A small prosthetics firm fits people who have lost the left hand below the elbow. It needs a light, body-powered prosthetic left hand with five jointed digits for daily handling: holding a bottle, hooking a bag, picking up a card, coin or pen. The wearer has no power supply. A shoulder harness pulls one cord. Pulling closes the hand, and it must open by itself when the pull stops. Objects are uneven, so a digit that meets something early must not keep the rest from closing.

Every hand is made to one wearer's measure. It comes on a short trial cup for first fittings. The wearer's own forearm socket is formed later on a cast and must take the same wrist fixing. The fitter sets the turn of the hand once, and it then stays put. Worn parts must be replaceable with hand tools.

The maker is a small workshop with a lathe, a mill, sewing and leather benches, a paint booth, a laser cutter, resin printers, filament printers for rigid plastics, and a heated press. Outside firms supply castings, machined parts, sheet metal, plating and composite lay-up.

| Need | Target or limit |
|---|---|
| Volume | 50 a year, each to measure |
| Wrist to middle fingertip, open | at most 205 mm |
| Width of palm | at most 100 mm |
| Mass with trial cup | at most 350 g |
| Harness | 150 N pull, 55 mm travel |
| Wrap grip | 0.5 kg, a filled half-litre bottle |
| Pinch at full pull | at least 5 N, on things up to 15 mm thick |
| Push on the palm, 80 mm from the wrist | 100 N |
| Wrist fixing | one central M8 bolt, 9 mm clearance hole |
| Turn at fitting | at least 20° each way |
| Surroundings | 0 to 35 °C, sweat |

# The design

**Fourteen joints on one cord**

The harness gives me one pull of 150 N over 55 mm, and five digits to close with it. Three phalanges a finger and two for the thumb make fourteen joints. A linkage would add rods and pivots at every one of them, so I run a tendon along the pad side of each digit, across all its joints. The object then decides how the joints share the travel.

The tendon's height over the joints sets both force and stroke. A finger that bends 80, 90 and 70 degrees turns through 4.19 rad. At a mean lever of 7.4 mm it takes 31 mm of cord. Doubling the lever would take 62 mm, more than the harness has. Halving it would double the tendon force that each joint needs. With 15 mm of slack at the plates I need 46 mm, so 7.4 mm stays.

Something must open the hand again. Pins with separate elastic cords would work, but they mean a pin and a return at every joint. I use a polyurethane rubber hinge, 93 Shore A, which is pivot and spring in one: a short web between two round keys that push into keyholes from the side. The webs must not fold aside when the tendon squeezes the joint, so they are short and thick.

**Pinch before fist**

If every hinge were alike, the fingers would curl past the thumb. At a modulus of 26 MPa, a web's stiffness is EI/L. The knuckle web, 3.2 by 12 mm and 8.9 mm long, gives 96 N mm a radian. A 2.5 mm web at the outer joints gives 62. With the ring finger's levers of 6.8 and 5.3 mm, a newton in the tendon then bends knuckle and outer joint about equally, by 0.07 and 0.09 rad. That suits ring and little finger, which wrap.

Index finger, middle finger and thumb get a 3.8 by 14 mm web at their outer joints, 211 N mm a radian. In the two fingers an outer joint now bends a third as much as the knuckle, so they stay long and come down on the thumb. The price is force: 90 degrees at such a joint takes 211 × 1.57 / 7.4, about 45 N of tendon. The thumb's base has a 5 by 15 mm web, 428 N mm a radian, so that the thumb stands while the fingers arrive. Lugs behind its joints stop it 2 degrees backward. The fingers lean 11 degrees toward it, and index and middle finger land side by side on a flat cut into its pad.

The fingers' stops are the phalanges themselves: bevels on the pad side meet each other, or a ramp in the palm at the knuckle, at full bend and beyond the tendon, so the pull can't lever a joint over them.

**Sharing the pull**

Four finger cords knotted to one ring would all have to travel together, and the first finger to touch would stop the rest. Instead, index and middle finger are tied to the two ends of a 1 mm bridle that runs through a floating plate, and ring and little finger to another. Each bridle has 12 mm to spare. A link cord joins this plate to a second one, which also takes the thumb's tendon and the harness cord. The thumb's hole is 11 mm from the harness hole, so as the plate swings from square to the pull to in line with it, the thumb's tendon can lag the harness cord by up to 11 mm while the fingers close on.

Tendons are braided polyethylene, 0.7 mm, 400 N a strand, and doubled. I estimate up to 104 N in one tendon if that finger is held straight at full pull, so even a knot that halves the strength leaves a factor of nearly four.

**Palm and phalanges**

At fifty a year, each a different size, rigid pieces must come from a file and not from tooling. I print palm and phalanges in ASA, which softens near 100 °C. PLA would not survive a hot car, and a softened palm could let go of the bolt under a leaning wearer. ASA shrinks more as it cools, so the printer is kept closed and warm. The palm is one piece. Two halves would give access to the cords, but also a seam through the wrist's load path. Printed upright on its wrist face, it holds five curved 2.5 mm channels without supports inside them. They bring the tendons out on the thumb side of the wrist, clear of the socket. The palm is then painted.

The phalanges are printed on their sides, so the keyholes stand upright and come out round, and the layers run along the finger. Every tendon mouth at a joint is rounded to 2.5 mm.

The hinges keep the same sections in every hand, so four small two-part moulds pay for themselves; our filament printers run only rigid plastics. Two beads on each key snap into grooves. At the knuckles, ribs between the fingers take side loads but bar a key from the side. There the hinge ends in a tongue that slides in lengthwise, locked by a 2.9 × 13 tapping screw from the back of the hand.

**One bolt on leather and plastic**

A push of 100 N, 80 mm out, puts 8 N m on the wrist. It tips about the back edge of the palm's end face, 16 mm from the bolt, so the clamp must stay above 8000/16 = 500 N. A 3 mm leather shim seats palm and socket on each other. Leather and ASA settle, perhaps by 0.45 mm together. A bare M8 bolt stretches by thousandths of a millimetre at this load and would go slack. Six disc springs in series, pressed 0.26 mm each, store 1.56 mm at 1010 N. After settling they still give 1010 × (1 − 0.45/1.56), about 720 N.

The nut alone would press about 12 MPa into the ASA. An aluminium plate of 13 × 21 mm under it brings that to 1010/207, or 4.9 MPa, and traps the nut. Two 4 mm pins on a 32 mm circle centre the joint, since the bolt has 0.5 mm of room all round. They also carry the twist: I take the push 10 mm off centre, so 1 N m, or 31 N a pin. Three pairs of holes in the socket set the turn at −25, 0 and 25 degrees.

The trial cup is printed in black ASA. Its 19 mm floor hides the bolt's head in a well, under a flush cap and a 6 mm foam pad.

**Putting it together, and mending it**

Each finger is keyed together flat, slid into the palm and screwed. The thumb follows, then nut, nut plate, pins, shim and socket. Washer, springs and bolt go in through the cup, and the bolt is turned a turn and a quarter past snug. Cap and pad close it. Cords come last, because their lengths set the pinch. A worn finger hinge pushes out sideways, a knuckle after its screw is out, and the thumb slides apart joint by joint once its cord is out; a tendon can be rethreaded without opening the wrist.

**Against the brief**

The model doesn't yet have four changes that are called for below: it still has the present finger plate, bare fingertips, the thin webs at the knuckles and in ring and little finger, and the narrow trial cup without a cuff.

- Volume: met; 50 a year leave a week for each hand, with under 255 g to print, and only the hinges need moulds.
- Length: met, about 182 mm open and 187 mm with the fingers straight, of 205 mm.
- Palm width: met, about 88 mm of 100 mm.
- Mass: to be weighed. Adding up the pieces, with the palm solid round the nut and the prints about two thirds full on the whole, gives about 255 g. That is under 350 g, but the larger trial cup, its cuff and the other changes must fit into the 95 g that are left. Printed solid throughout, the hand would come to about 346 g and leave only 4 g, so the fill must be kept down.
- Harness travel: met with the present plates, 46 mm at the finger plate and about 3 mm more as the pull plate swings, so 49 of 55 mm. The longer bar may add no more than the 6 mm left.
- Uneven objects: missed. If a finger is held quite straight, the plate goes on by about 12 mm before the neighbour's knot reaches its hole. That gives the other pair 12/7.4 rad, some 90 of their 240 degrees, plus what the plate's tilt adds. Before release this plate must become a longer balance bar, hung nearer to index and middle finger because an even split would cost pinch. Its swing, the bridles' run and the thumb's 11 mm must let the rest close whichever digit is held.
- Wrap grip: to be tested. I estimate 50 N of pressure on a bottle at full pull; at a friction of 0.3 that holds 15 N against a weight of 5 N.
- Pinch: to be tested. The estimate is 8 N at 150 N, on things up to 20 mm thick. It holds for the present finger plate and webs; the longer bar shares the pull differently, thicker webs take more of it, and the pinch must still reach 5 N.
- Bag, card, coin and pen: open. The brief gives no weight for the bag, so the buyer must name one before the hinges can be checked for it. For small things the tips need rubber pads, and picking up must then be tried.
- Opening: to be tested. The hinges must overcome the cords' friction, also at 0 °C, where the rubber is stiffer and slower, and after it has taken a set.
- Palm push: to be tested. By calculation the settled clamp of 720 N keeps the wrist from tipping, which takes 500 N, but the joint may ease open a little on the palm side.
- Wrist fixing and turn: met, M8 in a 9 mm hole and 25 degrees each way; the wearer's own socket takes the same bolt and pins.
- Surroundings: to be tested over time. The metal parts are plated, stainless or anodised, and the disc springs are zinc-flake coated, since sweat would rust them if they were only phosphated. How far ASA settles under the clamp has to be measured.
- Trial cup: falls short. It is under 49 by 41 mm inside and has no suspension, too small for most adult forearms. Before release it must be widened to each wearer's measure, but only behind its wrist end, which the tendons pass closely, and get a strapped leather cuff. Both add to the 255 g, and the cords' run past the wider part must be checked.

The weak spots are my own trades. The pinch is small for the effort, and the tips are bare, slippery ASA. Nothing locks the grip, so the wearer keeps pulling. In a held ring or little finger about 90 N may reach outer webs that sway at π²EI/L² = 94 N, which is hardly a margin. The knuckles have no more, with up to 104 N on webs that sway at 107. Both webs must become thicker before release, and their stiffness, strain and the pinch be worked out again. The stiff webs are strained by about a third at 90 degrees (half thickness × angle / length gives 38 per cent, and the keys give a little), so their life and set need a cycling test first.

design.py (build123d, millimetres) builds the pieces and their assembly, and ends with product, the parts list, where each made piece names the folder of its shop programs. Its other words: bodies: what moves as one, the first standing still; joins: how the copies of a body hold; joints: a tree, each at 0 in the pose drawn; stops: copies that meet at the end of a range; cables: drawn only; order: each copy with the way it comes from, and how far; show: about six seconds of the product at work; stands: false if it is held, hung or bolted down; mounted: what a wall, door or bench holds; slack: loose by nature, but captive; flexes: a piece that bends as the hinge; part_of: the larger machine; carries: the load of its use; yearly: how many are made in a year; spec: the ratings, loads, sizes and flows of such a product; drives: what moves each axis; tools: tool points with their payload. Part 1 of 2:

FILE: design.py
"""Body-powered left hand: printed palm and phalanges, rubber hinges, five tendons and two balance plates."""

import functools
import math
from bisect import bisect
from itertools import accumulate

from build123d import *


# The hand's frame: origin on the wrist face at the bolt, x to the elbow, y to the little finger, z out of the palm.
HAND = Pos(0, 0, 38.3) * Rot(0, 13, 0) * Rot(70, 0, 0)

# Distance between the keys, key, web, width, gap between the neighbours, curve toward the back of the hand.
# They bend over 6.5, 7.9, 8.9 and 9.5 mm, with 62, 211, 96 and 428 N mm a radian, and are strained by up to 32 %
FINGER_HINGE = dict(span=10.8, key=4.6, web=2.5, width=12, gap=3, curve=0)  # ring and little finger, which wrap
STIFF_HINGE = dict(FINGER_HINGE, span=12.6, key=5.8, web=3.8, width=14)  # index, middle finger and thumb, which stay long and pinch
KNUCKLE_HINGE = dict(span=13.6, key=5.4, web=3.2, width=12, gap=7, curve=16)
THUMB_HINGE = dict(KNUCKLE_HINGE, span=15, key=7.2, web=5, width=15)  # stiff, so that the thumb stands against the fingers
KEY_GRIP, SLOT_PLAY = 0.1, 0.2  # a key is so much thicker than its keyhole, a slot so much wider than its web
KEY_ROOT, KEY_LEAD, LEAD_IN = 0.4, 0.3, 0.4  # radius between key and web; lead-in of the keyholes, and of other holes
BEAD, BEAD_TOP, BEAD_SHARE = 0.4, 0.8, 0.25  # two beads on a key snap into grooves of its keyhole: height, crest, and place as a share of the width
BED_TURN = 50  # on the pad's side a slot curves away by this angle, as a bed for the fully bent web
# The ribs bar a side entry at the knuckles: there the hinge ends in a tongue, which slides into the palm and is locked by a screw from the back
TONGUE, TONGUE_END, SEAT_PLAY = 4.5, 15.5, 0.4  # thickness; distance from the axis; room beside it
LOCK_AT, LOCK_SEAT = 10.5, 4.5  # the screw's distance from the axis, and its head's from the tongue's middle
LOCK_D, LOCK_LENGTH, LOCK_HEAD, LOCK_PILOT, LOCK_WELL = 2.9, 13, (5.5, 2.4), 2.3, 6.2  # ISO 7049 tapping screw

# Digits: first axis, its turn in the palm's plane, out of it and about the digit, rest angles of the further joints,
# range of each joint, and the tendon's height over the first hinge and over the further ones.
# The fingers lean to the thumb, so that index and middle finger close side by side on its pulp
DIGITS = {
    "Index": dict(knuckle=(-100, -41.5, 5), spread=8, rise=16, lean=-11, rest=(5, 4), ranges=(80, 90, 70), cord=(7.5, 5.3)),
    "Middle": dict(knuckle=(-100, -21, 3), spread=5.5, rise=13.5, lean=-11, rest=(7, 7), ranges=(80, 90, 70), cord=(7.5, 5.3)),
    "Ring": dict(knuckle=(-97, -1, 3), spread=4, rise=11, lean=-11, rest=(9, 10), ranges=(80, 90, 70), cord=(6.8, 5.3)),
    "Little": dict(knuckle=(-88, 19, 4), spread=3.5, rise=11, lean=-11, rest=(9, 8), ranges=(80, 90, 70), cord=(6.3, 4.8)),
    "Thumb": dict(knuckle=(-36, -38, 29), spread=7, rise=58, lean=175, rest=(0,), ranges=(60, 70), cord=(7.5, 5.3)),
}
PINCHERS = ("Index", "Middle", "Thumb")  # their further joints have the stiff hinge
# A lug behind each of the thumb's hinges stops it from bending back: its heights from and to, and its width
BACK_STOPS, BACK_PLAY, BACK_RANGE = [(-9, -5, 11), (-7, -3.8, 9)], 0.3, -2
# Phalanges from the palm outward, as rows: x from the link's own axis, width, back, pad, shift to the side.
# The last x is the next axis, or the fingertip. Backs
PHALANGES = {
    "Index": (
        [(0, 14, -7.5, 8.5, 0), (6, 16.5, -8, 9.5, 0), (10, 19, -9, 10.2, 0), (14, 19.5, -9, 10, 0), (17, 19, -9, 8.7, 0), (27, 20, -8.5, 8, 0), (36.5, 19.5, -9, 8.5, 0)],
        [(0, 19.5, -8.5, 8, 0), (11, 19, -8, 7.5, 0), (21.5, 18, -8, 8, 0)],
        [(0, 18.5, -8, 7.5, 0.5), (7, 19, -7.5, 8, 0.5), (12, 18.5, -7, 8, 0.5), (21, 0, 0, 0, -1)]),
    "Middle": (
        [(0, 14, -7.5, 8.5, 0), (6, 16.5, -8, 9.5, 0), (10, 18.5, -9, 10.2, 0), (14, 19, -9, 10, 0), (17, 18.5, -9, 8.7, 0), (28, 19, -8.5, 8, 0), (39.5, 18.5, -9, 8.5, 0)],
        [(0, 18, -8.5, 8, 0), (12, 18.5, -8, 7.5, 0.5), (25, 18, -8, 8, 0)],
        [(0, 18.5, -8, 7.5, 0), (7, 19, -7.5, 8, 0.5), (13, 18, -7, 8, 0.5), (22, 0, 0, 0, 0)]),
    "Ring": (
        [(0, 14, -7.5, 8.5, 0), (6, 16, -8, 9.5, 0), (10, 18, -9, 10, 0), (14, 18.5, -9, 9.8, 0), (17, 17.5, -9, 8.4, 0), (27, 18.5, -8.5, 8, 0), (38.5, 18, -8.5, 8.5, 0)],
        [(0, 18, -8.5, 8, 0), (12, 17.5, -8, 7.5, 0), (24, 17, -8, 8, 0)],
        [(0, 18, -8, 7.5, 0), (7, 18.5, -7.5, 8, 0), (13, 17.5, -7, 8, 0), (22, 0, 0, 0, -1)]),
    "Little": (
        [(0, 14, -7, 8, 0), (6, 15.5, -7.5, 9, 0), (10, 17.5, -8.5, 10, -0.5), (13, 17.5, -8.5, 9.6, -0.5), (16, 17, -8.5, 8, -0.5), (25, 17.5, -8, 7.5, 0), (32.5, 16.5, -8, 7.5, 0)],
        [(0, 16.5, -8, 7.5, 0), (9, 16.5, -7.5, 7, 0), (18, 16.5, -7.5, 7, 0)],
        [(0, 15.5, -7.5, 7, 0.5), (6, 16, -7, 7.5, 1), (12, 15.5, -6.5, 7.5, 1.5), (20, 0, 0, 0, 0.5)]),
    "Thumb": (
        [(0, 22, -10.5, 10.5, 0), (8, 23.5, -10.5, 11.5, 0), (18, 21.5, -10, 11, 0), (29, 21.5, -11, 11.5, 0)],
        [(0, 19.5, -7.5, 10, 0), (7, 20, -8.5, 10.5, 0), (11, 20, -8, 10.3, 0), (19, 19.5, -6.5, 8.8, 0.5), (29.5, 0, -2, -2, 0.5)]),
}
NECK = [(0, 6.4), (15, 7.7), (18, 10)]  # a finger's base is scooped to pass the ribs: radius from the axis, half width
FULLNESS, DOME = (2.8, 2.3), 2.7  # of the sections on the pad and on the back, and of the fingertips; 2 is an ellipse
PULP = dict(at=(26, 0, 2), slope=33, blend=1.5)  # the flat of the thumb's pad, on which the fingers' pads close: a point, its lean from the end face, its edge radius
EDGE, LIP = 0.8, 2.5  # radii round the end faces, and between end face and bevel
HEEL, CREST = 5, 10  # a base phalanx's bevel starts so high over the hinge, which leaves a stout jaw over its key, and runs out so far from the axis
FINGER_NAIL = dict(share=0.55, width=0.8, depth=0.6, slope=14)  # of the tip's length and width
THUMB_NAIL = dict(share=0.62, width=0.8, depth=1.6, slope=5)
FINGER_ANCHOR, THUMB_ANCHOR = (6, 1.2), (16, 10.5)  # the two holes in the pad, from the fingertip
BORE, CORD_RISE = 2, 0.5  # tendon bores; how much higher the tendon runs than its bore's axis
BELL, BELL_TURN, BELL_RISE = 2.5, 50, 1.6  # each mouth curves away: radius under the tendon, angle, and height of its lip over the tendon
OVERRUN = 15  # cuts run so far past a piece

# Palm: x, thumb side, little-finger side, back, palm side, fullness above and below. Back
PALM_ROWS = [
    (0, -21.5, 21.5, -16, 17.5, 2.3, 2.3), (-8, -25, 22, -16, 17.5, 2.3, 2.3), (-15, -30.5, 24, -16, 18, 2.5, 2.3),
    (-24, -39, 28, -14, 19, 2.8, 2.2), (-38, -50.5, 31, -9.5, 20, 3, 2.1), (-54, -54.5, 33, -8, 19, 3.2, 2.1),
    (-70, -53, 33, -8, 18, 3.6, 2.3), (-82, -53, 33, -8.5, 18, 4, 2.8), (-90, -53.5, 31, -8.5, 17, 4, 3),
    (-95, -54, 26, -7.5, 15.5, 4, 3), (-101, -54.5, 15, -6, 13, 3.5, 3), (-106, -53, 6, -4, 10, 3, 3),
    (-110, -41, -7, -1, 7, 2.5, 2.5), (-112, -25, -17, 2, 4, 2, 2)]
# Mounds and hollows on it: centre, reach along x, y and z, push along y and z
PALM_SWELLS = {
    "thumb ball": ((-27, -27, 15), (17, 19, 20), (-6, 9)),
    "thumb root": ((-33, -35, 16), (10.5, 12.5, 16), (-6, 14)),
    "hollow": ((-56, -13, 18), (20, 22, 14), (0, -9)),
    "heel crease": ((-30, -4, 19), (16, 11, 12), (0, -5)),
    "edge of the heel": ((-44, 4, 17), (18, 7, 10), (0, -2.5)),
    "crease behind index and middle finger": ((-77, -26, 18), (5.5, 20, 9), (0, -2.5)),
    "crease behind the ring finger": ((-72, 0, 18), (5.5, 10, 9), (0, -2)),
    "crease behind the little finger": ((-65, 14, 18), (5.5, 9, 9), (0, -2)),
    "back of the little finger's knuckle": ((-75, 27, -3), (11, 9, 5), (0.7, -1.6)),
}
# Knuckle recesses: half width at the axis, its growth along and above the digit, radii, and the turn of the brow
FINGER_RECESS = dict(half=7.5, flare=(0.07, 0.07), corner=3, blend=4, brow=40)
THUMB_RECESS = dict(half=12, flare=(0.3, -0.1), corner=3.5, blend=5, brow=-60)
RIM, RAMP_FOOT = 0.9, 1.9  # radius round the recesses; a ramp starts so high over its hinge
# Tendon channels: where each leaves the wrist, and its heading there
CHANNEL, CHANNEL_BELL, CHANNEL_HEIGHT = 2.5, 0.7, 9.5  # bore, depth of its rounded mouth, and its place up the ramp
EXITS = {
    "Index": ((-13, -25.5, -7), (8, -1, -2)), "Middle": ((-12, -21, -10.5), (8, -1.5, -3)), "Ring": ((-11, -16, -13), (8, -1.5, -4)),
    "Little": ((-11, -11, -14.5), (8, -2, -4)), "Thumb": ((-14, -29.5, -2.5), (8, 1, -2))}

# Wrist: an M8 x 1.25 bolt into a DIN 985 nut, 13 across flats and 8 high, which drops in through an open window. Bolt
THREAD, BOLT_LENGTH, BOLT_HOLE = 8, 30, 9
NUT_FLATS, NUT_HEIGHT, NUT_HEX, NUT_PLAY = 13, 8, 5.5, 0.4
NUT_WALL, NUT_TURN, WINDOW = 4, 14, (16, 24)  # wall to the wrist face; turn of the window, and its width so far from the bolt
NUT_ROOF, BOLT_ROOM = 11.5, 4  # span of the pocket's roof, and room behind the nut
# The nut is pushed up into the pocket's roof and a plate slides in under it, which spreads the clamp to 5 MPa on the ASA and traps the nut
NUT_PLATE, NUT_PLATE_T, NUT_PLATE_CORNER = (NUT_FLATS, 21), 1.9, 1.5
NUT_SEAT = Plane.YZ.location * Pos(0, 0, -NUT_WALL) * Rot(0, 0, NUT_TURN) * Rot(180, 0, 0)
BOLT_HEAD = (14, 4.4)  # ISO 7380
WASHER_D, WASHER_HOLE, WASHER_T = 24, 8.4, 2  # ISO 7093
# Six DIN 2093 A 16 disc springs, in three pairs rim to rim, store 1.56 mm and keep the clamp as leather and ASA settle
DISCS, DISC_D, DISC_HOLE, DISC_T, DISC_FREE, DISC_TRAVEL = 6, 16, 8.2, 0.9, 1.25, 0.26
DISC_FITTED = DISC_FREE - DISC_TRAVEL
# Two ISO 2338 pins, glued into the palm, centre palm, shim and socket and carry the hand's turn, which is set by the socket's three pairs of holes
PIN_D, PIN_LENGTH, PIN_CIRCLE, PIN_TURNS = 4, 16, 32, (-25, 0, 25)
PIN_GLUE, PIN_PLAY, PIN_ROOM = 0.2, 0.3, 2  # room for the glue in the palm, a sliding fit in shim and socket; end room in the socket, for the settling
# Shim: an oval whose overhanging ear curls toward the palm
SHIM_T, SHIM_OVAL, SHIM_END, SHIM_CENTRE, SHIM_TURN = 3, (29, 19), 14, (4.5, -0.5), 5  # half length and width, radius of its ends
EAR_WAY, EAR_ROOT, EAR_ANGLE, EAR_RADIUS, EAR_K = 15, 21, 60, 3, 0.38
SHIM_HOLES, SHIM_HOLE = [(26.7, -8), (-14, -13.5)], 2.2
PIN_DEPTH = (PIN_LENGTH - SHIM_T) / 2
# Socket: the short trial cup; a wearer's own is formed on a cast of the arm, with its suspension, and takes the same bolt and pins.
# Half width and half height at both ends
SOCKET_LENGTH, SOCKET_NEAR, SOCKET_FAR = 64, (24.5, 20.5), (26.5, 22.5)
SOCKET_WALL, SOCKET_FLOOR, SOCKET_SHOULDER = 2.2, 19, 3.5
SOCKET_TRIM = [(53, -28), (55, -20), (56.5, -10), (60, -1), (61.5, 7), (60.5, 16), (58, 28)]
# The bolt's head lies in a well in the floor, under a flush cap and a foam pad for the end of the limb
WELL_D, WELL_FLOOR, CAP_D, CAP_T, CAP_PLAY = 24.6, 4, 29, 2, 0.4
PAD_T, PAD_GRIP, PAD_END = 6, 0.6, 15.5  # thickness; oversize all round; radius of the oval's ends

PLATE_T, PLATE_EDGE, PLATE_HOLE = 3.6, 1.2, 2.4
CORD_GROOVE, CORD_GROOVE_DEPTH = 1.8, 0.6  # on top, from each hole to the edge
PLATES = {
    "finger plate": dict(
        at=(3, -33, 0),
        outline=[(-13.5, 0), (-11.5, 4), (-8, 6), (-5, 9.5), (-1, 10.5), (2, 9.5), (6, 11), (11, 10.5), (13.5, 7), (13, 2), (12, -2), (12, -6),
                 (9.5, -8.5), (5, -10), (2, -13), (-3, -13), (-6, -10.5), (-8.5, -7.5), (-12.5, -4.5)],
        holes=[(-8.5, -1), (-1.5, 4.5), (6.5, -3), (9.5, 6.5), (-0.5, -9)]),
    "pull plate": dict(
        at=(22, -59, 0),
        outline=[(-12, -5), (-9.5, -0.5), (-5, 3), (-1, 6), (3, 9), (7, 9), (10, 8), (10.5, 4.5), (7.5, 1.8), (5.8, -0.8), (7.8, -4.5), (6, -6.7), (-1, -6), (-5.5, -8), (-10, -8)],
        holes=[(-8.5, -4.5), (6, 5.8), (1.5, 0), (-4.5, -0.5)])}  # the thumb has a hole of its own beside the link's, so that the plate is a balance bar

# Cords: braided polyethylene line for tendons (400 N a strand), link and bridles, and the black cord to the harness
LINE, LINK_LINE, INPUT_LINE = 0.7, 1, 1.2
# Each loop through a plate: plate, hole, the way it leaves, its cord, turns of its knot
TIES = {
    "Little": ("finger plate", 0, 88, LINE, 4), "Ring": ("finger plate", 1, 110, LINE, 4), "Middle": ("finger plate", 2, 108, LINE, 4),
    "Index": ("finger plate", 3, 125, LINE, 4), "Link": ("finger plate", 4, 12, LINK_LINE, 0), "Thumb": ("pull plate", 0, 197, LINE, 5),
    "Left leg": ("pull plate", 3, 165, LINK_LINE, 3), "Right leg": ("pull plate", 1, 125, LINK_LINE, 4), "Input": ("pull plate", 2, -10, INPUT_LINE, 1)}
LINK_OVER = -90  # the way in which the link's left leg leaves, over the finger plate
# The finger tendons are tied in pairs to two bridles, which run through the finger plate, so that a finger that is held back doesn't stop the others at once.
# Each has a bight of 12 to spare, which keeps its knots off the holes: how it lies under the plate
BRIDLES = {
    ("Little", "Ring"): [(-8.5, -3), (-6, -6.5), (-2, -6), (-0.5, -2), (-1, 2.5)],
    ("Middle", "Index"): [(4.5, -3), (1.5, 0), (1.5, 6), (4.5, 9), (7.5, 7.5)]}
KNOT_GAP, KNOT_PITCH, KNOT_RADIUS, ANCHOR_TURNS = 1.5, 1.1, 1, 6  # the gap is to the plate's edge
# How the slack lies between wrist and knot, and where the cut ends lie. From the palm to their holes the taut cords of index, middle, ring and little
# finger are 59, 68, 58 and 67 long, and the thumb's 124, so that the thumb comes forward to meet the fingers. Under the wrist
SLACK = {
    "Little": [(-7, 5.5, 15), (-4.5, -9, 7)], "Ring": [(-7.5, 3, 13), (-3.5, -6, 7)], "Middle": [(-7, 5.5, 11), (0, -2.5, 6)], "Index": [(-8, 2, 11), (-1, -1, 8), (1, -9, 5)],
    "Thumb": [(-12, -3.5, 10.5), (-9.5, 1.5, 6), (-5, 1, 5), (-5.5, -8, 8), (-11, -16, 8), (-21, -33, 4), (-21, -50, 1), (-14, -60.5, 1), (-6, -66, 1)],
    "Left leg": [(4, -52, 1)], "Right leg": [(19, -41, 1)]}
TAILS = [
    ("Little", [(-9, -27, 3), (-12, -40, 1)]), ("Ring", [(5, -19, 5), (13, -19, 3), (22, -21, 1)]), ("Middle", [(10, -17, 5), (19, -16, 3)]),
    ("Index", [(16, -23, 3), (18, -33, 2), (22, -50, 1)]), ("Thumb", [(8, -69, 1), (16, -71, 1), (23, -70, 1)]), ("Thumb", [(8, -67, 1), (20, -68, 1)]),
    ("Right leg", [(22, -41, 3), (26, -39, 3)]), ("Input", [(35, -58, 5)]), ("Input", [(31, -65, 2), (24, -68, 1), (16, -71, 2)])]
UNDER_WRIST = -15  # slack behind this y stays with the palm
STROKE, PULL_WAY, BALANCE = 46, (0.8, -0.6, 0), 60  # the finger plate's slack and 31 of tendon; swing of the pull plate
TENDON_ARM = 7.4  # a tendon's mean lever about a hinge
# Grips: the bends of each digit's joints, from the palm outward
TOUCH = dict(Index=(74, 17, 17), Middle=(74, 16, 18), Ring=(63, 60, 48), Little=(66, 62, 49), Thumb=(7, 8))
PINCH = dict(Index=(71, 14, 37), Middle=(71, 13, 39), Ring=(75, 73, 57), Little=(78, 82, 63), Thumb=(6, 17))
HOOK = dict(Index=(30, 80, 65), Middle=(30, 80, 65), Ring=(30, 90, 70), Little=(30, 90, 70))


# ---------------------------------------------------------------- smooth bodies

def even(rows, count):
    """So many rows at even steps, on curves that pass through the given ones and never overshoot them."""
    steps = [math.hypot(b[0] - a[0], max(abs(v - u) for u, v in zip(a[1:5], b[1:5])) / 2) for a, b in zip(rows, rows[1:])]
    rates = [[(v - u) / h for u, v in zip(a, b)] for a, b, h in zip(rows, rows[1:], steps)]
    slopes = [rates[0], *([2 * p * q / (p + q) if p * q > 0 else 0 for p, q in zip(a, b)] for a, b in zip(rates, rates[1:])), rates[-1]]
    out = []
    for i in range(count):
        s, k = i * sum(steps) / (count - 1), 0
        while k < len(steps) - 1 and s > steps[k]:
            s, k = s - steps[k], k + 1
        t, h = s / steps[k], steps[k]
        out.append([(1 + 2 * t) * (1 - t) ** 2 * a + t * (1 - t) ** 2 * h * p + t * t * (3 - 2 * t) * b + t * t * (t - 1) * h * q
                    for a, b, p, q in zip(rows[k], rows[k + 1], slopes[k], slopes[k + 1])])
    return out


def oval(x, y0, y1, z0, z1, above, below, count):
    """Evenly spaced points round one row's section, from the middle of the back."""
    fine = []
    for k in range(401):
        s, c = math.sin(k * math.pi / 200), -math.cos(k * math.pi / 200)
        n = above if c > 0 else below
        r = (abs(s) ** n + abs(c) ** n) ** (-1 / n)
        fine.append(Vector(x, (y0 + y1 + (y1 - y0) * r * s) / 2, (z0 + z1 + (z1 - z0) * r * c) / 2))
    run = [0, *accumulate((b - a).length for a, b in zip(fine, fine[1:]))]
    spots = [(bisect(run, s := run[-1] * k / count) - 1, s) for k in range(count)]
    return [fine[i] + (fine[i + 1] - fine[i]) * ((s - run[i]) / (run[i + 1] - run[i])) for i, s in spots]


def section(points):
    return Face(Wire([Edge.make_spline(points, periodic=True, parameters=list(range(len(points) + 1)))]))


def tube(path, d):
    """The room of a round bore along a path."""
    return Solid.sweep(Face(Wire.make_circle(d / 2, Plane(path @ 0, z_dir=path % 0))), path)


def drilled(a, b, d, past=0.0):
    """The room of a straight bore from a to b, which runs past both."""
    way = (b - a).normalized()
    return Solid.make_cylinder(d / 2, (b - a).length + 2 * past, Plane(a - way * past, z_dir=way))


def turned(x, z, angle):
    return Vector(x, z).rotate(Axis.Z, angle)


def spot(place, *point):
    return (place * Pos(*point)).position


def heading(place, *way):
    return spot(place, *way) - place.position


# ---------------------------------------------------------------- digits: x along the link, z out of its pad

FINGERS = [digit for digit in DIGITS if digit != "Thumb"]


def links(digit):
    return range(len(PHALANGES[digit]))


def length(digit, link):
    return PHALANGES[digit][link][-1][0]


def link_place(digit, link):
    d = DIGITS[digit]
    at = Pos(d["knuckle"]) * Rot(0, 0, 180 + d["spread"]) * Rot(0, -d["rise"], 0) * Rot(d["lean"], 0, 0)
    for k in range(link):
        at = at * Pos(length(digit, k), 0, 0) * Rot(0, -d["rest"][k], 0)
    return at


def hinge_at(digit, link):
    if link:
        return STIFF_HINGE if digit in PINCHERS else FINGER_HINGE
    return THUMB_HINGE if digit == "Thumb" else KNUCKLE_HINGE


def near_hinge(link):
    """Where a link's own hinge lies in it: its key is on the link's x, so a curved hinge is tilted."""
    return Rot(0, 0 if link else -KNUCKLE_HINGE["curve"] / 2, 0)


def far_hinge(digit, link):
    return Pos(length(digit, link), 0, 0) * Rot(0, -DIGITS[digit]["rest"][link], 0)


def palm_leg(digit):
    """The frame of a first hinge's inner leg: x from the axis into the palm, z toward the pad."""
    return link_place(digit, 0) * Rot(0, -KNUCKLE_HINGE["curve"], 0) * Rot(0, 0, 180)


def lock_place(digit):
    """Under the head of a knuckle's screw, with z out of the back of the hand."""
    return palm_leg(digit) * Pos(LOCK_AT, 0, -LOCK_SEAT) * Rot(180, 0, 0)


def web_root(hinge):
    """How far from the axis the web ends, and the radius to the key begins."""
    return hinge["span"] / 2 - math.sqrt((hinge["key"] / 2 + KEY_ROOT) ** 2 - (hinge["web"] / 2 + KEY_ROOT) ** 2)


def pivot(digit, link):
    """A web bends as an arc. Seen from the side, this point, toward the pad, is the pivot that gives the same pose at rest and at the stop."""
    hinge = hinge_at(digit, link)
    return Vector(0, web_root(hinge) * math.radians(DIGITS[digit]["ranges"][link] - 2 * hinge["curve"]) / 6)


def hinge_outline(hinge):
    """The dumbbell, flat in x and y. A knuckle hinge's inner key is drawn out into the tongue."""
    half, gap = hinge["span"] / 2, hinge["gap"] / 2
    inner, outer = turned(-1, 0, hinge["curve"] / 2), turned(1, 0, -hinge["curve"] / 2)
    with BuildSketch() as outline:
        with BuildLine() as middle:
            if hinge["curve"]:
                FilletPolyline(inner * half, (0, 0), outer * half, radius=gap / math.tan(math.radians(hinge["curve"] / 2)))
            else:
                Line(inner * half, outer * half)
        SlotArc(middle.wire(), hinge["web"])
        with Locations(outer * half):
            Circle(hinge["key"] / 2)
        if hinge is KNUCKLE_HINGE:
            start = half - hinge["key"] / 2
            with Locations(inner * (start + TONGUE_END) / 2):
                SlotOverall(TONGUE_END - start, TONGUE, rotation=hinge["curve"] / 2)
        else:
            with Locations(inner * half):
                Circle(hinge["key"] / 2)
        fillet([v for v in outline.vertices() if gap + 0.5 < abs(v.X) < half - 1.5], KEY_ROOT)
    return outline.sketch


def keyhole(hinge, bend, wider=0.0):
    """The hole for one key and the slot for the web, along x from the axis. The slot's pad side has the curve of the web when it is bent so far."""
    half, root, side = hinge["span"] / 2, web_root(hinge), (hinge["web"] + SLOT_PLAY) / 2 + wider
    bed = 2 * root / math.radians(bend) - side
    turn = min(BED_TURN, math.degrees(math.asin(min(0.8 * root / bed, 1))))
    lip = Vector(root, side + bed) + turned(0, -bed, -turn)
    with BuildSketch(Plane.XZ) as hole:
        with BuildLine():
            Polyline(lip, (0, lip.Y + lip.X * math.tan(math.radians(turn))), (0, -side), (half, -side), (half, side), (root, side))
            TangentArc((root, side), lip, tangent=(-1, 0))
        make_face()
        with Locations((half, 0)):
            Circle((hinge["key"] - KEY_GRIP) / 2 + wider)
        fillet([v for v in hole.vertices() if root + 0.1 < v.X < half], KEY_ROOT)
    return hole.sketch


def beads(hinge, d):
    """The two beads round a key of that diameter, or their grooves, about y."""
    foot, crest = BEAD_TOP / 2 + 2 * BEAD, BEAD_TOP / 2
    with BuildPart() as rings:
        with BuildSketch():
            with Locations(*[(0, way * BEAD_SHARE * hinge["width"]) for way in (1, -1)]):
                Polygon((0, -foot), (d / 2 - BEAD, -foot), (d / 2 + BEAD, -crest), (d / 2 + BEAD, crest), (d / 2 - BEAD, foot), (0, foot), align=None)
        revolve(axis=Axis.Y)
    return Rot(0, 180, 0) * rings.part


def key_seat(digit, link, side):
    """The room for a key of that joint which comes in from that side along y: a lead-in, the keyhole with its grooves, and a floor to stop on."""
    hinge, bend = hinge_at(digit, link), DIGITS[digit]["ranges"][link]
    end = hinge["width"] / 2
    tight, wide = Pos(0, side * end, 0) * keyhole(hinge, bend), Pos(0, side * (end + KEY_LEAD), 0) * keyhole(hinge, bend, KEY_LEAD)
    with BuildPart() as room:
        extrude(tight, hinge["width"], dir=(0, -side, 0))
        loft([tight, wide], ruled=True)
        extrude(wide, OVERRUN - end, dir=(0, side, 0))
        add(Pos(hinge["span"] / 2, 0, 0) * beads(hinge, hinge["key"] - KEY_GRIP))
    return room.part


def key_places(hinge):
    """The middles of a hinge's outer and inner key, each with x along its leg."""
    return [Rot(0, 0, turn) * Rot(0, hinge["curve"] / 2, 0) * Pos(hinge["span"] / 2, 0, 0) for turn in (0, 180)]


def make_hinge(hinge):
    outer, inner = key_places(hinge)
    with BuildPart() as part:
        extrude(Plane.XZ * hinge_outline(hinge), hinge["width"] / 2, both=True)
        add(outer * beads(hinge, hinge["key"]))
        if hinge is KNUCKLE_HINGE:
            with Locations(lock_pilot()):
                Hole(LOCK_PILOT / 2)
        else:
            add(inner * beads(hinge, hinge["key"]))
    return part.part


def lock_pilot():
    """Where the screw enters a knuckle hinge's tongue, with z out of it."""
    return near_hinge(0) * Pos(-LOCK_AT, 0, -TONGUE / 2) * Rot(180, 0, 0)


def make_finger_hinge():
    return make_hinge(FINGER_HINGE)


def make_stiff_hinge():
    return make_hinge(STIFF_HINGE)


def make_knuckle_hinge():
    return make_hinge(KNUCKLE_HINGE)


def make_thumb_hinge():
    return make_hinge(THUMB_HINGE)


def back_stop(link):
    """The lug that reaches across the gap behind one of the thumb's hinges, to the outer phalanx's end face."""
    (low, high, width), gap = BACK_STOPS[link], hinge_at("Thumb", link)["gap"]
    with BuildPart() as lug:
        with BuildSketch(Plane.YZ.offset(gap / 2 - BACK_PLAY)):
            with Locations((0, (low + high) / 2)):
                RectangleRounded(width, high - low, 1.5)
        extrude(amount=-gap - 1)
    return lug.part


@functools.cache
def phalanx_rows(digit, link):
    rows = [(x, shift - w / 2, shift + w / 2, back, pad, *FULLNESS) for x, w, back, pad, shift in PHALANGES[digit][link]]
    if link < links(digit)[-1]:
        rows[-1] = (rows[-1][0] + EDGE * 3, *rows[-1][1:])  # stock for the slanted end
        return even(rows, 3 * len(rows) - 4)
    (x, y0, y1, z0, z1, *_), (end, y, _, z, *_) = rows[-2], rows.pop()
    for angle in (15, 30, 45, 60, 70, 78, 84, 87):  # the fingertip's dome
        along, across = math.sin(math.radians(angle)), math.cos(math.radians(angle))
        r = (along ** DOME + across ** DOME) ** (-1 / DOME)
        f = r * across
        fullness = [2 + (n - 2) * f for n in FULLNESS]
        rows.append((x + (end - x) * r * along, y + (y0 - y) * f, y + (y1 - y) * f, z + (z0 - z) * f, z + (z1 - z) * f, *fullness))
    return even(rows, 24)


def back_and_pad(digit, link, x):
    """The middles of a phalanx's back and pad at x."""
    _, y0, y1, z0, z1, *_ = min(even(phalanx_rows(digit, link), 400), key=lambda row: abs(row[0] - x))
    return Vector(x, (y0 + y1) / 2, z0), Vector(x, (y0 + y1) / 2, z1)


def bevel(digit, link):
    """The foot and the crest of the bevel at a joint, seen from the side. Between phalanges two such bevels, in line with the pivot,
    meet at the end of the range, out to the pad and so beyond the tendon."""
    if link == 0:
        return Vector(KNUCKLE_HINGE["gap"] / 2, HEEL), Vector(CREST, back_and_pad(digit, 0, CREST)[1].Z)
    stop = turned(0, 1, -DIGITS[digit]["ranges"][link] / 2)
    return pivot(digit, link) + stop * (FINGER_HINGE["gap"] / 2 / stop.X), pivot(digit, link) + stop * CREST


def end_cut(digit, link):
    """What a joint takes off a phalanx: square behind the hinge, bevelled on the pad's side."""
    foot, crest = bevel(digit, link)
    top = foot + (crest - foot) * 2.5
    with BuildSketch(Plane.XZ) as cut:
        Polygon((-OVERRUN, -OVERRUN), (foot.X, -OVERRUN), foot, top, (-OVERRUN, top.Y), align=None)
        fillet([v for v in cut.vertices() if 0 < v.Y < crest.Y], LIP)
    return cut.sketch


def mouth(digit, link, far=False, up=0.0):
    """Where the tendon leaves the straight part of its bore, under the lip of a phalanx's near or far bevel; or the point so far up from there."""
    joint = link + far
    (foot, crest), z = bevel(digit, joint), DIGITS[digit]["cord"][joint > 0]
    x = foot.X + (z + BELL_RISE - foot.Y) * (crest.X - foot.X) / (crest.Y - foot.Y)
    return spot(far_hinge(digit, link), -x, 0, z + up) if far else Vector(x, 0, z + up)


def bell_turn(digit, link, far=False):
    """The corner at which a bore's axis turns toward the pad, and a point beyond its mouth."""
    corner, way = mouth(digit, link, far, -CORD_RISE), turned(7, 0, BELL_TURN)
    return corner, corner + (heading(far_hinge(digit, link), way.X, 0, way.Y) if far else Vector(-way.X, 0, way.Y))


def bell_path(*points):
    with BuildLine() as path:
        FilletPolyline(*points, radius=BELL + BORE / 2)
    return path.wire()


def anchor(digit):
    """In a fingertip: the bore to the front hole, the fork on it, and the groove over the bridge, from the rear hole to the front one."""
    link = links(digit)[-1]
    rear, front = (length(digit, link) - x for x in (THUMB_ANCHOR if digit == "Thumb" else FINGER_ANCHOR))
    pad = [back_and_pad(digit, link, x)[1] for x in (rear, (rear + 2 * front) / 3, front)]
    groove = Edge.make_three_point_arc(*(p + (Vector(rear - 2, p.Y, 0) - p).normalized() * 0.3 for p in pad))
    start, end = bell_turn(digit, link)[0] + Vector(BORE, 0, 0), groove @ 1
    bore = Edge.make_bezier(start, start + Vector(4, 0, 0), Vector(front - 6, end.Y, end.Z / 5), end)
    return bore, bore @ 0.38, groove


def nail(digit):
    link, form = links(digit)[-1], THUMB_NAIL if digit == "Thumb" else FINGER_NAIL
    size, width = form["share"] * length(digit, link), form["width"] * PHALANGES[digit][link][-2][1]
    root = back_and_pad(digit, link, length(digit, link) - size)[0] + Vector(0, 0, form["depth"])
    with BuildSketch(Pos(root) * Rot(0, -form["slope"], 0) * Rot(180, 0, 0)) as bed:
        with Locations((size, 0)):
            RectangleRounded(2 * size, width, 0.4 * width)
    return bed.sketch


def pulp():
    """The plane of the thumb's pulp, with z into the thumb."""
    return Plane(PULP["at"], z_dir=Vector(-1, 0, 0).rotate(Axis.Y, -PULP["slope"]))


def entry(digit, far=False):
    """The side, along a link's y, from which its key comes in: the little finger's, but for the far end of the thumb's base."""
    return 1 if digit == "Thumb" and not far else -1


def make_phalanx(digit, link):
    is_tip = link == links(digit)[-1]
    near, near_out = bell_turn(digit, link)
    with BuildPart() as part:
        loft([section(oval(*row, 16)) for row in phalanx_rows(digit, link)])
        extrude(end_cut(digit, link), OVERRUN, both=True, mode=Mode.SUBTRACT)
        if not is_tip:
            extrude(far_hinge(digit, link) * Rot(0, 0, 180) * end_cut(digit, link + 1), OVERRUN, both=True, mode=Mode.SUBTRACT)
        ends = [f for f in part.faces() if f.geom_type != GeomType.BSPLINE and f.area > 8]
        fillet([e for f in ends for e in f.edges() if e.geom_type != GeomType.LINE], EDGE)
        if is_tip and digit == "Thumb":
            split(bisect_by=pulp())
            fillet(part.faces().filter_by(pulp())[0].edges(), PULP["blend"])
        elif digit == "Thumb":
            add(far_hinge(digit, link) * back_stop(1))
        elif link == 0:
            with BuildSketch():
                Polygon(*NECK, (NECK[-1][0], OVERRUN), (0, OVERRUN), align=None)
                mirror(about=Plane.XZ)
            revolve(axis=Axis.Y, mode=Mode.SUBTRACT)
        add(key_seat(digit, link, entry(digit)), mode=Mode.SUBTRACT)
        if is_tip:
            extrude(nail(digit), 5, mode=Mode.SUBTRACT)
            bore, fork, groove = anchor(digit)
            add(tube(Wire([*bell_path(near_out, near, bore @ 0).edges(), bore, Edge.make_line(bore @ 1, bore @ 1 + (bore % 1) * 3)]), BORE), mode=Mode.SUBTRACT)
            add(drilled(Vector(0, 0, near.Z), (near + bore @ 0) / 2, BORE - 0.2), mode=Mode.SUBTRACT)
            add(drilled(fork, fork + (groove @ 0 - fork) * 1.6, BORE - 0.2), mode=Mode.SUBTRACT)
            add(tube(groove, BORE + 0.3), mode=Mode.SUBTRACT)
        else:
            add(far_hinge(digit, link) * Rot(0, 0, 180) * key_seat(digit, link + 1, -entry(digit, True)), mode=Mode.SUBTRACT)
            far, far_out = bell_turn(digit, link, True)
            add(tube(bell_path(near_out, near, far, far_out), BORE), mode=Mode.SUBTRACT)
            add(drilled(near, far, BORE - 0.2, CREST), mode=Mode.SUBTRACT)  # the straight way for the open hand
            if digit != "Thumb":  # a finger rests bent, so its far mouths are cleared between the two ways
                add(drilled(far, far + heading(far_hinge(digit, link), 6, 0, 1.5), BORE - 0.3), mode=Mode.SUBTRACT)
    return part.part


# ---------------------------------------------------------------- palm and wrist

def swollen(point):
    moved = point
    for centre, reach, (dy, dz) in PALM_SWELLS.values():
        moved += Vector(0, dy, dz) * math.exp(-sum(((p - c) / r) ** 2 for p, c, r in zip(point, centre, reach)))
    return moved


def recess_size(digit):
    return THUMB_RECESS if digit == "Thumb" else FINGER_RECESS


def seat_line(digit):
    """A recess seen from the side: the hinge's seat, the ramp on which the phalanx's crest stops, and the brow."""
    size, curve, (foot, crest) = recess_size(digit), KNUCKLE_HINGE["curve"], bevel(digit, 0)
    corner, stop = turned(-foot.X, RAMP_FOOT, curve), pivot(digit, 0) + (crest - pivot(digit, 0)).rotate(Axis.Z, DIGITS[digit]["ranges"][0])
    ramp = (stop - corner).normalized()
    brow = stop + ramp * size["blend"] * math.tan(math.radians(abs(size["brow"]) / 2))
    return [turned(-foot.X, -20, curve), corner, brow, brow + ramp.rotate(Axis.Z, size["brow"]) * 16]


def recess(digit):
    line, size = seat_line(digit), recess_size(digit)
    with BuildPart() as room:
        with BuildSketch(Plane.XZ) as side:
            Polygon((20, line[0].Y), (20, line[-1].Y), *line[::-1], align=None)
            fillet([v for v in side.vertices() if any((Vector(v) - p).length < 0.01 for p in line[1:3])], size["blend"])
        extrude(amount=25, both=True)
        for way in (1, -1):
            split(bisect_by=Plane((0, way * size["half"], 0), z_dir=(size["flare"][0], -way, size["flare"][1])))
        cheeks = [f for f in room.faces() if abs(f.normal_at().Y) > 0.5]
        fillet([e for f in cheeks for e in f.edges() if e.center().X < 19 and line[0].Y + 0.1 < e.center().Z < line[-1].Y - 0.1], size["corner"])
    return room.part


def tongue_seat():
    """The pocket for a knuckle hinge's tongue, with a lead-in at the wall; the tongue stops on its round end."""
    wall, side = KNUCKLE_HINGE["gap"] / 2, (TONGUE + SLOT_PLAY) / 2
    with BuildPart() as room:
        with BuildSketch(Plane.XZ):
            with Locations((TONGUE_END / 2, 0)):
                SlotOverall(TONGUE_END, 2 * side)
        extrude(amount=(KNUCKLE_HINGE["width"] + SEAT_PLAY) / 2, both=True)
        for x, more in ((0, LEAD_IN), (wall, LEAD_IN), (wall + 3 * LEAD_IN, -LEAD_IN / 4)):
            with BuildSketch(Plane.YZ.offset(x)):
                Rectangle(KNUCKLE_HINGE["width"] + SEAT_PLAY + 2 * more, 2 * (side + more))
        loft(ruled=True)
    return room.part


def channel_bell():
    """The rounded mouth of a channel, with z into the palm."""
    throat, out = (0.4 * CHANNEL, CHANNEL_BELL), turned(0, -3.5, BELL_TURN)
    with BuildPart() as room:
        with BuildSketch(Plane.XZ) as profile:
            Polygon((0, CHANNEL_BELL + out.Y), Vector(throat) + out, throat, (throat[0], BELL), (0, BELL), align=None)
            fillet(profile.vertices().group_by(Axis.Y)[1], BELL)
        revolve(axis=Axis.Z)
    return room.part


@functools.cache
def channel(digit):
    """The tendon's way through the palm, from the ramp to the wrist."""
    at, (_, corner, brow, _) = link_place(digit, 0), seat_line(digit)
    start = corner + (brow - corner).normalized() * CHANNEL_HEIGHT
    start, way = spot(at, start.X, 0, start.Y), heading(at, -1, 0, -0.15)
    end, out = Vector(EXITS[digit][0]), Vector(EXITS[digit][1]).normalized()
    reach = (end - start).length * 0.4
    return Edge.make_bezier(start, start + way * reach, end - out * reach, end)


def haunched(outline, height):
    """A room whose roof narrows on haunches, so that it prints as a short bridge."""
    with BuildPart() as room:
        extrude(outline, height)
        for side in (1, -1):
            split(bisect_by=Plane((side * NUT_ROOF / 2, 0, height), z_dir=(-side, 0, -1)))
    return room.part


def nut_pocket():
    """The room for the nut, whose flats lie against its walls; it widens to the window at -y, which is one nut high.
    The roof has a seat for the nut's collar and a slot for the bolt's end, and the plate runs on under a slope at the back."""
    wall, height, end = (NUT_FLATS + NUT_PLAY) / 2, NUT_HEIGHT + NUT_PLAY, NUT_PLATE[1] / 2
    back, slot = wall / math.cos(math.radians(30)), NUT_PLATE_T + NUT_PLAY
    with BuildSketch() as way_in:
        Polygon((-wall, back), (-wall, -back / 2), (-WINDOW[0] / 2, -WINDOW[1]), (WINDOW[0] / 2, -WINDOW[1]), (wall, -back / 2), (wall, back), align=None)
    with BuildSketch() as seat:
        Rectangle(2 * wall, NUT_FLATS)
    with BuildPart() as room:
        add(haunched(way_in.sketch, height))
        add(haunched(seat.sketch, height + NUT_PLATE_T))
        with BuildSketch(Plane.YZ):
            Polygon((back, 0), (end, 0), (end, slot), (back, slot + end - back), align=None)
        extrude(amount=wall, both=True)
        with BuildSketch(Plane.XY.offset(height + NUT_PLATE_T)):
            Rectangle(NUT_ROOF, BOLT_HOLE)
        extrude(amount=BOLT_ROOM)
    return room.part


def make_palm():
    with BuildPart() as palm:
        loft([section([swollen(p) for p in oval(*row, 36)]) for row in even(PALM_ROWS, 30)])
        for digit in DIGITS:
            add(link_place(digit, 0) * recess(digit), mode=Mode.SUBTRACT)
        skin = palm.faces().sort_by(SortBy.AREA)[-1]
        cut = {e for f in palm.faces() if f != skin and f.center().X < -1 for e in f.edges()}
        fillet([e for e in skin.edges() if e in cut], RIM)
        add(link_place("Thumb", 0) * back_stop(0))
        add(palm_leg("Thumb") * key_seat("Thumb", 0, 1), mode=Mode.SUBTRACT)
        for digit in FINGERS:
            add(palm_leg(digit) * tongue_seat(), mode=Mode.SUBTRACT)
        with Locations(*[lock_place(digit) * Pos(0, 0, LOCK_HEAD[1]) for digit in FINGERS]):
            CounterBoreHole(LOCK_PILOT / 2, LOCK_WELL / 2, LOCK_HEAD[1], LOCK_HEAD[1] + LOCK_LENGTH + 0.6)
        for digit in DIGITS:
            way = channel(digit)
            lead, tail = Edge.make_line(way @ 0 - (way % 0) * 2, way @ 0), Edge.make_line(way @ 1, way @ 1 + (way % 1) * 7)
            add(tube(Wire([lead, way, tail]), CHANNEL), mode=Mode.SUBTRACT)
            add(Plane(way @ 0, z_dir=way % 0).location * Rot(0, 0, 45) * channel_bell(), mode=Mode.SUBTRACT)
        add(NUT_SEAT * nut_pocket(), mode=Mode.SUBTRACT)
        with Locations(Plane.YZ):
            CounterSinkHole(BOLT_HOLE / 2, BOLT_HOLE / 2 + LEAD_IN, NUT_WALL + 1, 90)
            with Locations(*pin_places()):
                CounterSinkHole((PIN_D + PIN_GLUE) / 2, (PIN_D + PIN_GLUE) / 2 + LEAD_IN, PIN_DEPTH, 90)
    return palm.part


def pin_places(turn=0):
    return [turned(PIN_CIRCLE / 2, 0, turn + side) for side in (0, 180)]


def make_socket():
    """Its axis is x, from the outside of the end plate."""
    with BuildPart() as socket:
        for mode, start, wall in ((Mode.ADD, 0, 0), (Mode.SUBTRACT, SOCKET_FLOOR, SOCKET_WALL)):
            for x, (a, b) in ((start, SOCKET_NEAR), (SOCKET_LENGTH, SOCKET_FAR)):
                with BuildSketch(Plane.YZ.offset(x)):
                    Ellipse(a - wall, b - wall)
            loft(mode=mode)
        fillet(socket.edges().sort_by(Axis.X)[0], SOCKET_SHOULDER)
        with BuildSketch():
            with BuildLine():
                Spline(*SOCKET_TRIM)
                Polyline(SOCKET_TRIM[0], (SOCKET_LENGTH + 1, SOCKET_TRIM[0][1]), (SOCKET_LENGTH + 1, SOCKET_TRIM[-1][1]), SOCKET_TRIM[-1])
            make_face()
        extrude(amount=30, both=True, mode=Mode.SUBTRACT)
        fillet([e for e in socket.edges() if e.bounding_box().min.X > SOCKET_LENGTH / 2], 1)
        for x, d, depth in ((SOCKET_FLOOR, CAP_D + CAP_PLAY, CAP_T), (SOCKET_FLOOR - CAP_T, WELL_D, SOCKET_FLOOR - CAP_T - WELL_FLOOR), (WELL_FLOOR, BOLT_HOLE, WELL_FLOOR)):
            with Locations(Plane.YZ.offset(x)):
                CounterSinkHole(d / 2, d / 2 + LEAD_IN, depth, 90)
        with Locations(Plane.YZ.location * Rot(180, 0, 0)), Locations(*[at for turn in PIN_TURNS for at in pin_places(turn)]):
            CounterSinkHole((PIN_D + PIN_PLAY) / 2, (PIN_D + PIN_PLAY) / 2 + LEAD_IN, PIN_DEPTH + PIN_ROOM, 90)
    return socket.part


def make_cap():
    with BuildPart() as cap:
        Cylinder(CAP_D / 2, CAP_T, align=(Align.CENTER, Align.CENTER, Align.MIN))
        chamfer(cap.edges().filter_by(GeomType.CIRCLE), LEAD_IN)
    return cap.part


def oval_arcs(a, b, r):
    """The four arcs of an oval of half length a and half width b with ends of radius r, anticlockwise: centre, radius, start angle, sweep."""
    side = (a * a + b * b - 2 * a * r) / (2 * (b - r))
    half = math.degrees(math.atan2(side - b, a - r))
    arcs = [((a - r, 0), r, -half, 2 * half), ((0, b - side), side, half, 180 - 2 * half)]
    return [(turned(*centre, turn), radius, start + turn, sweep) for turn in (0, 180) for centre, radius, start, sweep in arcs]


def pad_outline():
    with BuildSketch() as outline:
        with BuildLine():
            for arc in oval_arcs(*(half - SOCKET_WALL + PAD_GRIP for half in SOCKET_NEAR), PAD_END):
                CenterArc(*arc)
        make_face()
    return outline.sketch


def make_pad():
    with BuildPart() as pad:
        extrude(pad_outline(), PAD_T)
    return pad.part


def shim_arcs():
    """The shim's oval. The ear lies toward +x, the palm's side is up."""
    return [(Vector(SHIM_CENTRE) + centre.rotate(Axis.Z, SHIM_TURN), radius, start + SHIM_TURN, sweep) for centre, radius, start, sweep in oval_arcs(*SHIM_OVAL, SHIM_END)]


def shim_blank():
    with BuildSketch() as blank:
        with BuildLine():
            for arc in shim_arcs():
                CenterArc(*arc)
        make_face()
        Circle(BOLT_HOLE / 2, mode=Mode.SUBTRACT)
        with Locations(*SHIM_HOLES):
            Circle(SHIM_HOLE / 2, mode=Mode.SUBTRACT)
        with Locations(*pin_places(EAR_WAY)):
            Circle((PIN_D + PIN_PLAY) / 2, mode=Mode.SUBTRACT)
    return blank.sketch


def ear_allowance():
    return math.radians(EAR_ANGLE) * (EAR_RADIUS + EAR_K * SHIM_T)


def make_shim():
    blank, fold = shim_blank(), Axis((EAR_ROOT, 0, SHIM_T + EAR_RADIUS), (0, -1, 0))
    curl = []
    for share in (0, 0.25, 0.5, 0.75, 1):
        chord = blank.face().intersect(Plane.YZ.offset(EAR_ROOT + share * ear_allowance()))[0]
        curl.append(Face.extrude(Pos(-share * ear_allowance(), 0, 0) * chord, (0, 0, SHIM_T)).rotate(fold, share * EAR_ANGLE))
    flat = blank.face().split(Plane.YZ.offset(EAR_ROOT), Keep.BOTTOM)
    ear = Pos(-ear_allowance(), 0, 0) * blank.face().split(Plane.YZ.offset(EAR_ROOT + ear_allowance()), Keep.TOP)
    with BuildPart() as shim:
        extrude(flat, SHIM_T, dir=(0, 0, 1))
        loft(curl)
        extrude(ear.rotate(fold, EAR_ANGLE), SHIM_T, dir=Vector(0, 0, 1).rotate(Axis.Y, -EAR_ANGLE))
    return shim.part


def make_bolt():
    """ISO 7380 M8."""
    r, high = BOLT_HEAD[0] / 2, BOLT_HEAD[1]
    with BuildPart() as bolt:
        with BuildSketch(Plane.XZ):
            with BuildLine():
                Polyline((0.4 * r, high), (0, high), (0, -BOLT_LENGTH), (THREAD / 2, -BOLT_LENGTH), (THREAD / 2, 0), (r, 0), (r, 0.15 * high))
                RadiusArc((r, 0.15 * high), (0.4 * r, high), -r)
            make_face()
        revolve(axis=Axis.Z)
        chamfer(bolt.edges().filter_by(GeomType.CIRCLE).sort_by(Axis.Z)[0], 0.6)
        with BuildSketch(Plane.XY.offset(high)):
            RegularPolygon(2.5, 6, major_radius=False)
        extrude(amount=-2.6, mode=Mode.SUBTRACT)
    return bolt.part


def make_disc_spring():
    """As fitted, with its rim on z = 0."""
    with BuildPart() as disc:
        with BuildSketch(Plane.XZ):
            Polygon((DISC_D / 2, 0), (DISC_D / 2, DISC_T), (DISC_HOLE / 2, DISC_FITTED), (DISC_HOLE / 2, DISC_FITTED - DISC_T), align=None)
        revolve(axis=Axis.Z)
    return disc.part


def make_pin():
    with BuildPart() as pin:
        Cylinder(PIN_D / 2, PIN_LENGTH, align=(Align.CENTER, Align.CENTER, Align.MIN))
        chamfer(pin.edges().filter_by(GeomType.CIRCLE), LEAD_IN)
    return pin.part

def make_lock_screw():
    """ISO 7049, with a cross recess."""
    (d, high), r = LOCK_HEAD, LOCK_D / 2
    with BuildPart() as screw:
        with BuildSketch(Plane.XZ):
            Polygon((0, high), (0, -LOCK_LENGTH), (0.3, -LOCK_LENGTH), (r, 0.8 * LOCK_D - LOCK_LENGTH), (r, 0), (d / 2, 0), (d / 2, high), align=None)
        revolve(axis=Axis.Z)
        fillet(screw.edges().filter_by(GeomType.CIRCLE).sort_by(Axis.Z)[-1], 1)
        with BuildSketch(Plane.XY.offset(high)):
            Rectangle(LOCK_D, 0.7)
            Rectangle(0.7, LOCK_D)
        extrude(amount=-1.5, mode=Mode.SUBTRACT)
    return screw.part


def make_nut():
    """DIN 985 M8."""
    with BuildPart() as nut:
        with BuildSketch():
            RegularPolygon(NUT_FLATS / 2, 6, major_radius=False, rotation=30)
        extrude(amount=NUT_HEX)
        Cylinder(NUT_FLATS / 2 - 0.3, NUT_HEIGHT, align=(Align.CENTER, Align.CENTER, Align.MIN))
        fillet(nut.edges().sort_by(Axis.Z)[-1], 1)
        Hole(THREAD / 2)
    return nut.part


def nut_plate_outline():
    with BuildSketch() as outline:
        RectangleRounded(*NUT_PLATE, NUT_PLATE_CORNER)
        Circle(BOLT_HOLE / 2, mode=Mode.SUBTRACT)
    return outline.sketch


def make_nut_plate():
    with BuildPart() as plate:
        extrude(nut_plate_outline(), NUT_PLATE_T)
    return plate.part


def make_washer():
    with BuildPart() as washer:
        Cylinder(WASHER_D / 2, WASHER_T, align=(Align.CENTER, Align.CENTER, Align.MIN))
        Hole(WASHER_HOLE / 2)
    return washer.part


# ---------------------------------------------------------------- balance plates

def cord_groove(name):
    """The frame of a cord's groove in its plate, from the hole with x along it."""
    on, hole, way, *_ = TIES[name]
    at = Pos(PLATES[on]["holes"][hole]) * Rot(0, 0, LINK_OVER if name == "Link" else way)
    return at, to_edge(on, at)


def to_edge(plate, at):
    outline = Edge.make_spline([Vector(p) for p in PLATES[plate]["outline"]], periodic=True)
    return min((p - at.position).length for p in outline.find_intersection_points(Edge.make_line(at.position, spot(at, 20, 0, 0))))


def make_plate(name):
    plate = PLATES[name]
    with BuildPart() as part:
        with BuildSketch():
            with BuildLine():
                Spline(*plate["outline"], periodic=True)
            make_face()
        extrude(amount=PLATE_T)
        fillet(part.edges().group_by(Axis.Z)[-1], PLATE_EDGE)
        chamfer(part.edges().group_by(Axis.Z)[0], LEAD_IN)
        with Locations(*plate["holes"]):
            Hole(PLATE_HOLE / 2)
        chamfer(part.edges().filter_by(GeomType.CIRCLE).filter_by(lambda e: e.is_closed), LEAD_IN)
        for at, edge in [cord_groove(line) for line in TIES if TIES[line][0] == name]:
            with BuildSketch(at * Plane.YZ.location):
                with Locations((0, PLATE_T - CORD_GROOVE_DEPTH + CORD_GROOVE / 2)):
                    Circle(CORD_GROOVE / 2)
            extrude(amount=edge, mode=Mode.SUBTRACT)
    return part.part


def make_finger_plate():
    return make_plate("finger plate")


def make_pull_plate():
    return make_plate("pull plate")


# ---------------------------------------------------------------- assembly

def link_name(digit, link):
    return f"{'Thumb' if digit == 'Thumb' else digit + ' finger'} {'tip' if link == links(digit)[-1] else ('base', 'middle')[link]}"


def joint_name(digit, link):
    return f"{digit.lower()} {('base', 'end')[link] if digit == 'Thumb' else ('knuckle', 'middle', 'end')[link]}"


JOINTS = [(digit, link) for digit in DIGITS for link in links(digit)]
HINGES = {"Finger hinge": FINGER_HINGE, "Stiff hinge": STIFF_HINGE, "Knuckle hinge": KNUCKLE_HINGE, "Thumb hinge": THUMB_HINGE}
JOINTS_OF = {name: [j for j in JOINTS if hinge_at(*j) is hinge] for name, hinge in HINGES.items()}
KEYED_JOINTS = [j for j in JOINTS if j not in JOINTS_OF["Knuckle hinge"]]  # their hinges have a key at both ends
WRIST = HAND * Plane.YZ.location  # z along the bolt, to the elbow
DISC_STACK = WRIST * Pos(0, 0, SHIM_T + WELL_FLOOR + WASHER_T)


def hinge_name(digit, link):
    return next(f"{name}-{joints.index((digit, link)) + 1}" for name, joints in JOINTS_OF.items() if (digit, link) in joints)


def disc_place(k):
    """Every other disc spring is turned over, so that a pair meets rim to rim."""
    return DISC_STACK * Pos(0, 0, (k // 2 * 2 + 1) * DISC_FITTED) * Rot(0 if k % 2 else 180, 0, 0)


def placed(digit, link):
    return HAND * link_place(digit, link)


# ---------------------------------------------------------------- cords: lists of (body, point) or (body, point, heading)

def cord(points, d):
    through = []
    for k, (body, at, *way) in enumerate(points):
        before, after = points[max(k - 1, 0)][1], points[min(k + 1, len(points) - 1)][1]
        way = way[0] if way else sum((v.normalized() for v in (at - before, after - at) if v.length), Vector())
        through.append([body, [round(v, 2) for v in at], [round(v, 3) for v in way.normalized()]])
    return {"d": d, "finish": "#161616 plastic" if d == INPUT_LINE else "#44565c plastic", "through": through}


def tie(name):
    """The frame of a loop, from its hole with x the way it leaves."""
    on, hole, way, *_ = TIES[name]
    at = Pos(PLATES[on]["holes"][hole]) * Rot(0, 0, way)
    return Pos(PLATES[on]["at"]) * at, to_edge(on, at)


def knot_ends(name):
    at, edge = tie(name)
    return [spot(at, edge + KNOT_GAP + turns * KNOT_PITCH, 0, PLATE_T / 2) for turns in (TIES[name][-1], 0)]


def loop(name, side, d):
    """Half of a loop of a cord so thick: from the knot over (1) or under (-1) the plate into the hole."""
    on, (at, edge), inward = TIES[name][0], tie(name), heading(tie(name)[0], -1, 0, 0)
    z = PLATE_T - CORD_GROOVE_DEPTH + d / 2 if side > 0 else -d / 2
    return [(on, knot_ends(name)[1], inward), (on, spot(at, edge - LEAD_IN, 0, z), inward), (on, spot(at, 2, 0, z), inward), (on, spot(at, 0, 0, PLATE_T / 2), Vector(0, 0, -side))]


def coil(body, a, b, radius, turns):
    """The wraps of a knot round the line from a to b."""
    at, count = Plane(a, z_dir=b - a).location, 4 * turns
    wraps = [at * Rot(0, 0, 90 * k) * Pos(radius, 0, (b - a).length * k / count) for k in range(count + 1)]
    return [(body, p.position, heading(p, 0, 2 * math.pi * radius * turns, (b - a).length)) for p in wraps]


def tendon(digit, side):
    """One of a tendon's two strands, from the fingertip to its bridle; the thumb's to the pull plate."""
    last, (bore, fork, groove), beside = links(digit)[-1], anchor(digit), side * LINE * 0.53
    points = [(last, groove @ 1), (last, bore @ 0.8), (last, bore @ 0.6), (last, fork)] if side > 0 else [(last, groove @ 0), (last, (groove @ 0 + fork) / 2), (last, bore @ 0.3), (last, bore @ 0.2)]
    points += [(last, bore @ 0.08), (last, mouth(digit, last))]
    for link in reversed(range(last)):
        points += [(link, mouth(digit, link, True)), (link, mouth(digit, link))]
    points = [(link_name(digit, link).lower(), spot(placed(digit, link), p + Vector(0, beside, 0))) for link, p in points]
    way, across = channel(digit), heading(link_place(digit, 0), 0, beside, 0)
    points += [("palm", spot(HAND, way @ (k / 8) + across), heading(HAND, way % (k / 8))) for k in range(9)]
    points.append(("palm", spot(HAND, way @ 1 + (way % 1) * 4 + across), heading(HAND, way % 1)))
    points += [("palm" if p[1] > UNDER_WRIST else "finger plate", Vector(p) + Vector(2, 1, 0) * beside) for p in SLACK[digit]]
    end = loop(digit, side, LINE)
    return points + [(TIES[digit][0], knot_ends(digit)[0], heading(tie(digit)[0], -1, 0, 0))] + (end if digit == "Thumb" else end[:1])


def bridle(pair):
    """One cord from a finger's knot down through its hole, along under the plate, and up through the next hole to its neighbour's knot."""
    down, up = (loop(digit, 1, LINK_LINE) for digit in pair)
    bight = [("finger plate", spot(Pos(PLATES["finger plate"]["at"]), x, y, -LINK_LINE / 2)) for x, y in BRIDLES[pair]]
    return down + bight + [(on, at, -way) for on, at, way in reversed(up)]


def link_cord():
    """One cord that slides through the finger plate, with both legs tied to the pull plate."""
    at, edge = tie("Link")
    over = Pos(at.position) * Rot(0, 0, LINK_OVER) * Pos(0, 0, PLATE_T - CORD_GROOVE_DEPTH + LINK_LINE / 2)
    left = [("finger plate", spot(over, 2, 0, 0), heading(over, 1, 0, 0)), ("finger plate", spot(over, 5, 0, -0.2))]
    right = [("finger plate", spot(at, x, 0, -LINK_LINE / 2), heading(at, 1, 0, 0)) for x in (2, edge)]
    legs = []
    for name, start, way in (("Left leg", left, 1), ("Right leg", right, -1)):
        slack = [("finger plate", Vector(p)) for p in SLACK[name]]
        knot = ("pull plate", knot_ends(name)[0], heading(tie(name)[0], -1, 0, 0))
        legs += [[("finger plate", spot(at, 0, 0, PLATE_T / 2), Vector(0, 0, way)), *start, *slack, knot, *loop(name, 1, LINK_LINE)], loop(name, -1, LINK_LINE)]
    return legs


def cords():
    out = [cord(tendon(digit, side), LINE) for digit in DIGITS for side in (1, -1)]
    out += [cord(leg, LINK_LINE) for leg in link_cord()]
    out += [cord(bridle(pair), LINK_LINE) for pair in BRIDLES]
    out += [cord(loop("Input", side, INPUT_LINE), INPUT_LINE) for side in (1, -1)]
    out += [cord(coil(on, *knot_ends(name), KNOT_RADIUS, turns), d) for name, (on, _, _, d, turns) in TIES.items() if turns]
    for name, tail in TAILS:
        on, _, _, d, _ = TIES[name]
        out.append(cord([(on, knot_ends(name)[0]), *[(on, Vector(p)) for p in tail]], d))
    for digit in DIGITS:
        at, groove = placed(digit, links(digit)[-1]), anchor(digit)[2]
        out.append(cord(coil(link_name(digit, links(digit)[-1]).lower(), spot(at, groove @ 0), spot(at, groove @ 1), 0.6, ANCHOR_TURNS), LINE))
    return out


def parent(digit, link):
    return link_name(digit, link - 1) if link else "Palm"


def put(copy, place, *way, travel=25):
    return {"put": [copy], "from": list(heading(place, *way)), "travel": travel}


def finger_steps(digit):
    """The phalanges lie end to end in a nest, and each hinge is pushed down to its floors. The finger then slides into the palm, and is locked."""
    steps = [{"put": [f"{link_name(digit, link)}-1" for link in links(digit)]}]
    steps += [put(hinge_name(digit, link), placed(digit, link), 0, entry(digit), 0) for link in links(digit)]
    return [{"group": digit.lower(), "steps": steps}, put(f"@{digit.lower()}", HAND * palm_leg(digit), -1, 0, 0, travel=40),
            put(f"Knuckle screw-{FINGERS.index(digit) + 1}", HAND * lock_place(digit), 0, 0, 1)]


def thumb_steps():
    """The thumb is keyed together from one side and slides into the palm from the other; the pusher always bears on the key that goes in."""
    at = placed("Thumb", 0)
    steps = [{"put": ["Thumb tip-1"]}, *[put(copy, at, 0, entry("Thumb"), 0) for copy in (hinge_name("Thumb", 1), "Thumb base-1", hinge_name("Thumb", 0))]]
    return [{"group": "thumb", "steps": steps}, put("@thumb", at, 0, -entry("Thumb"), 0, travel=40)]
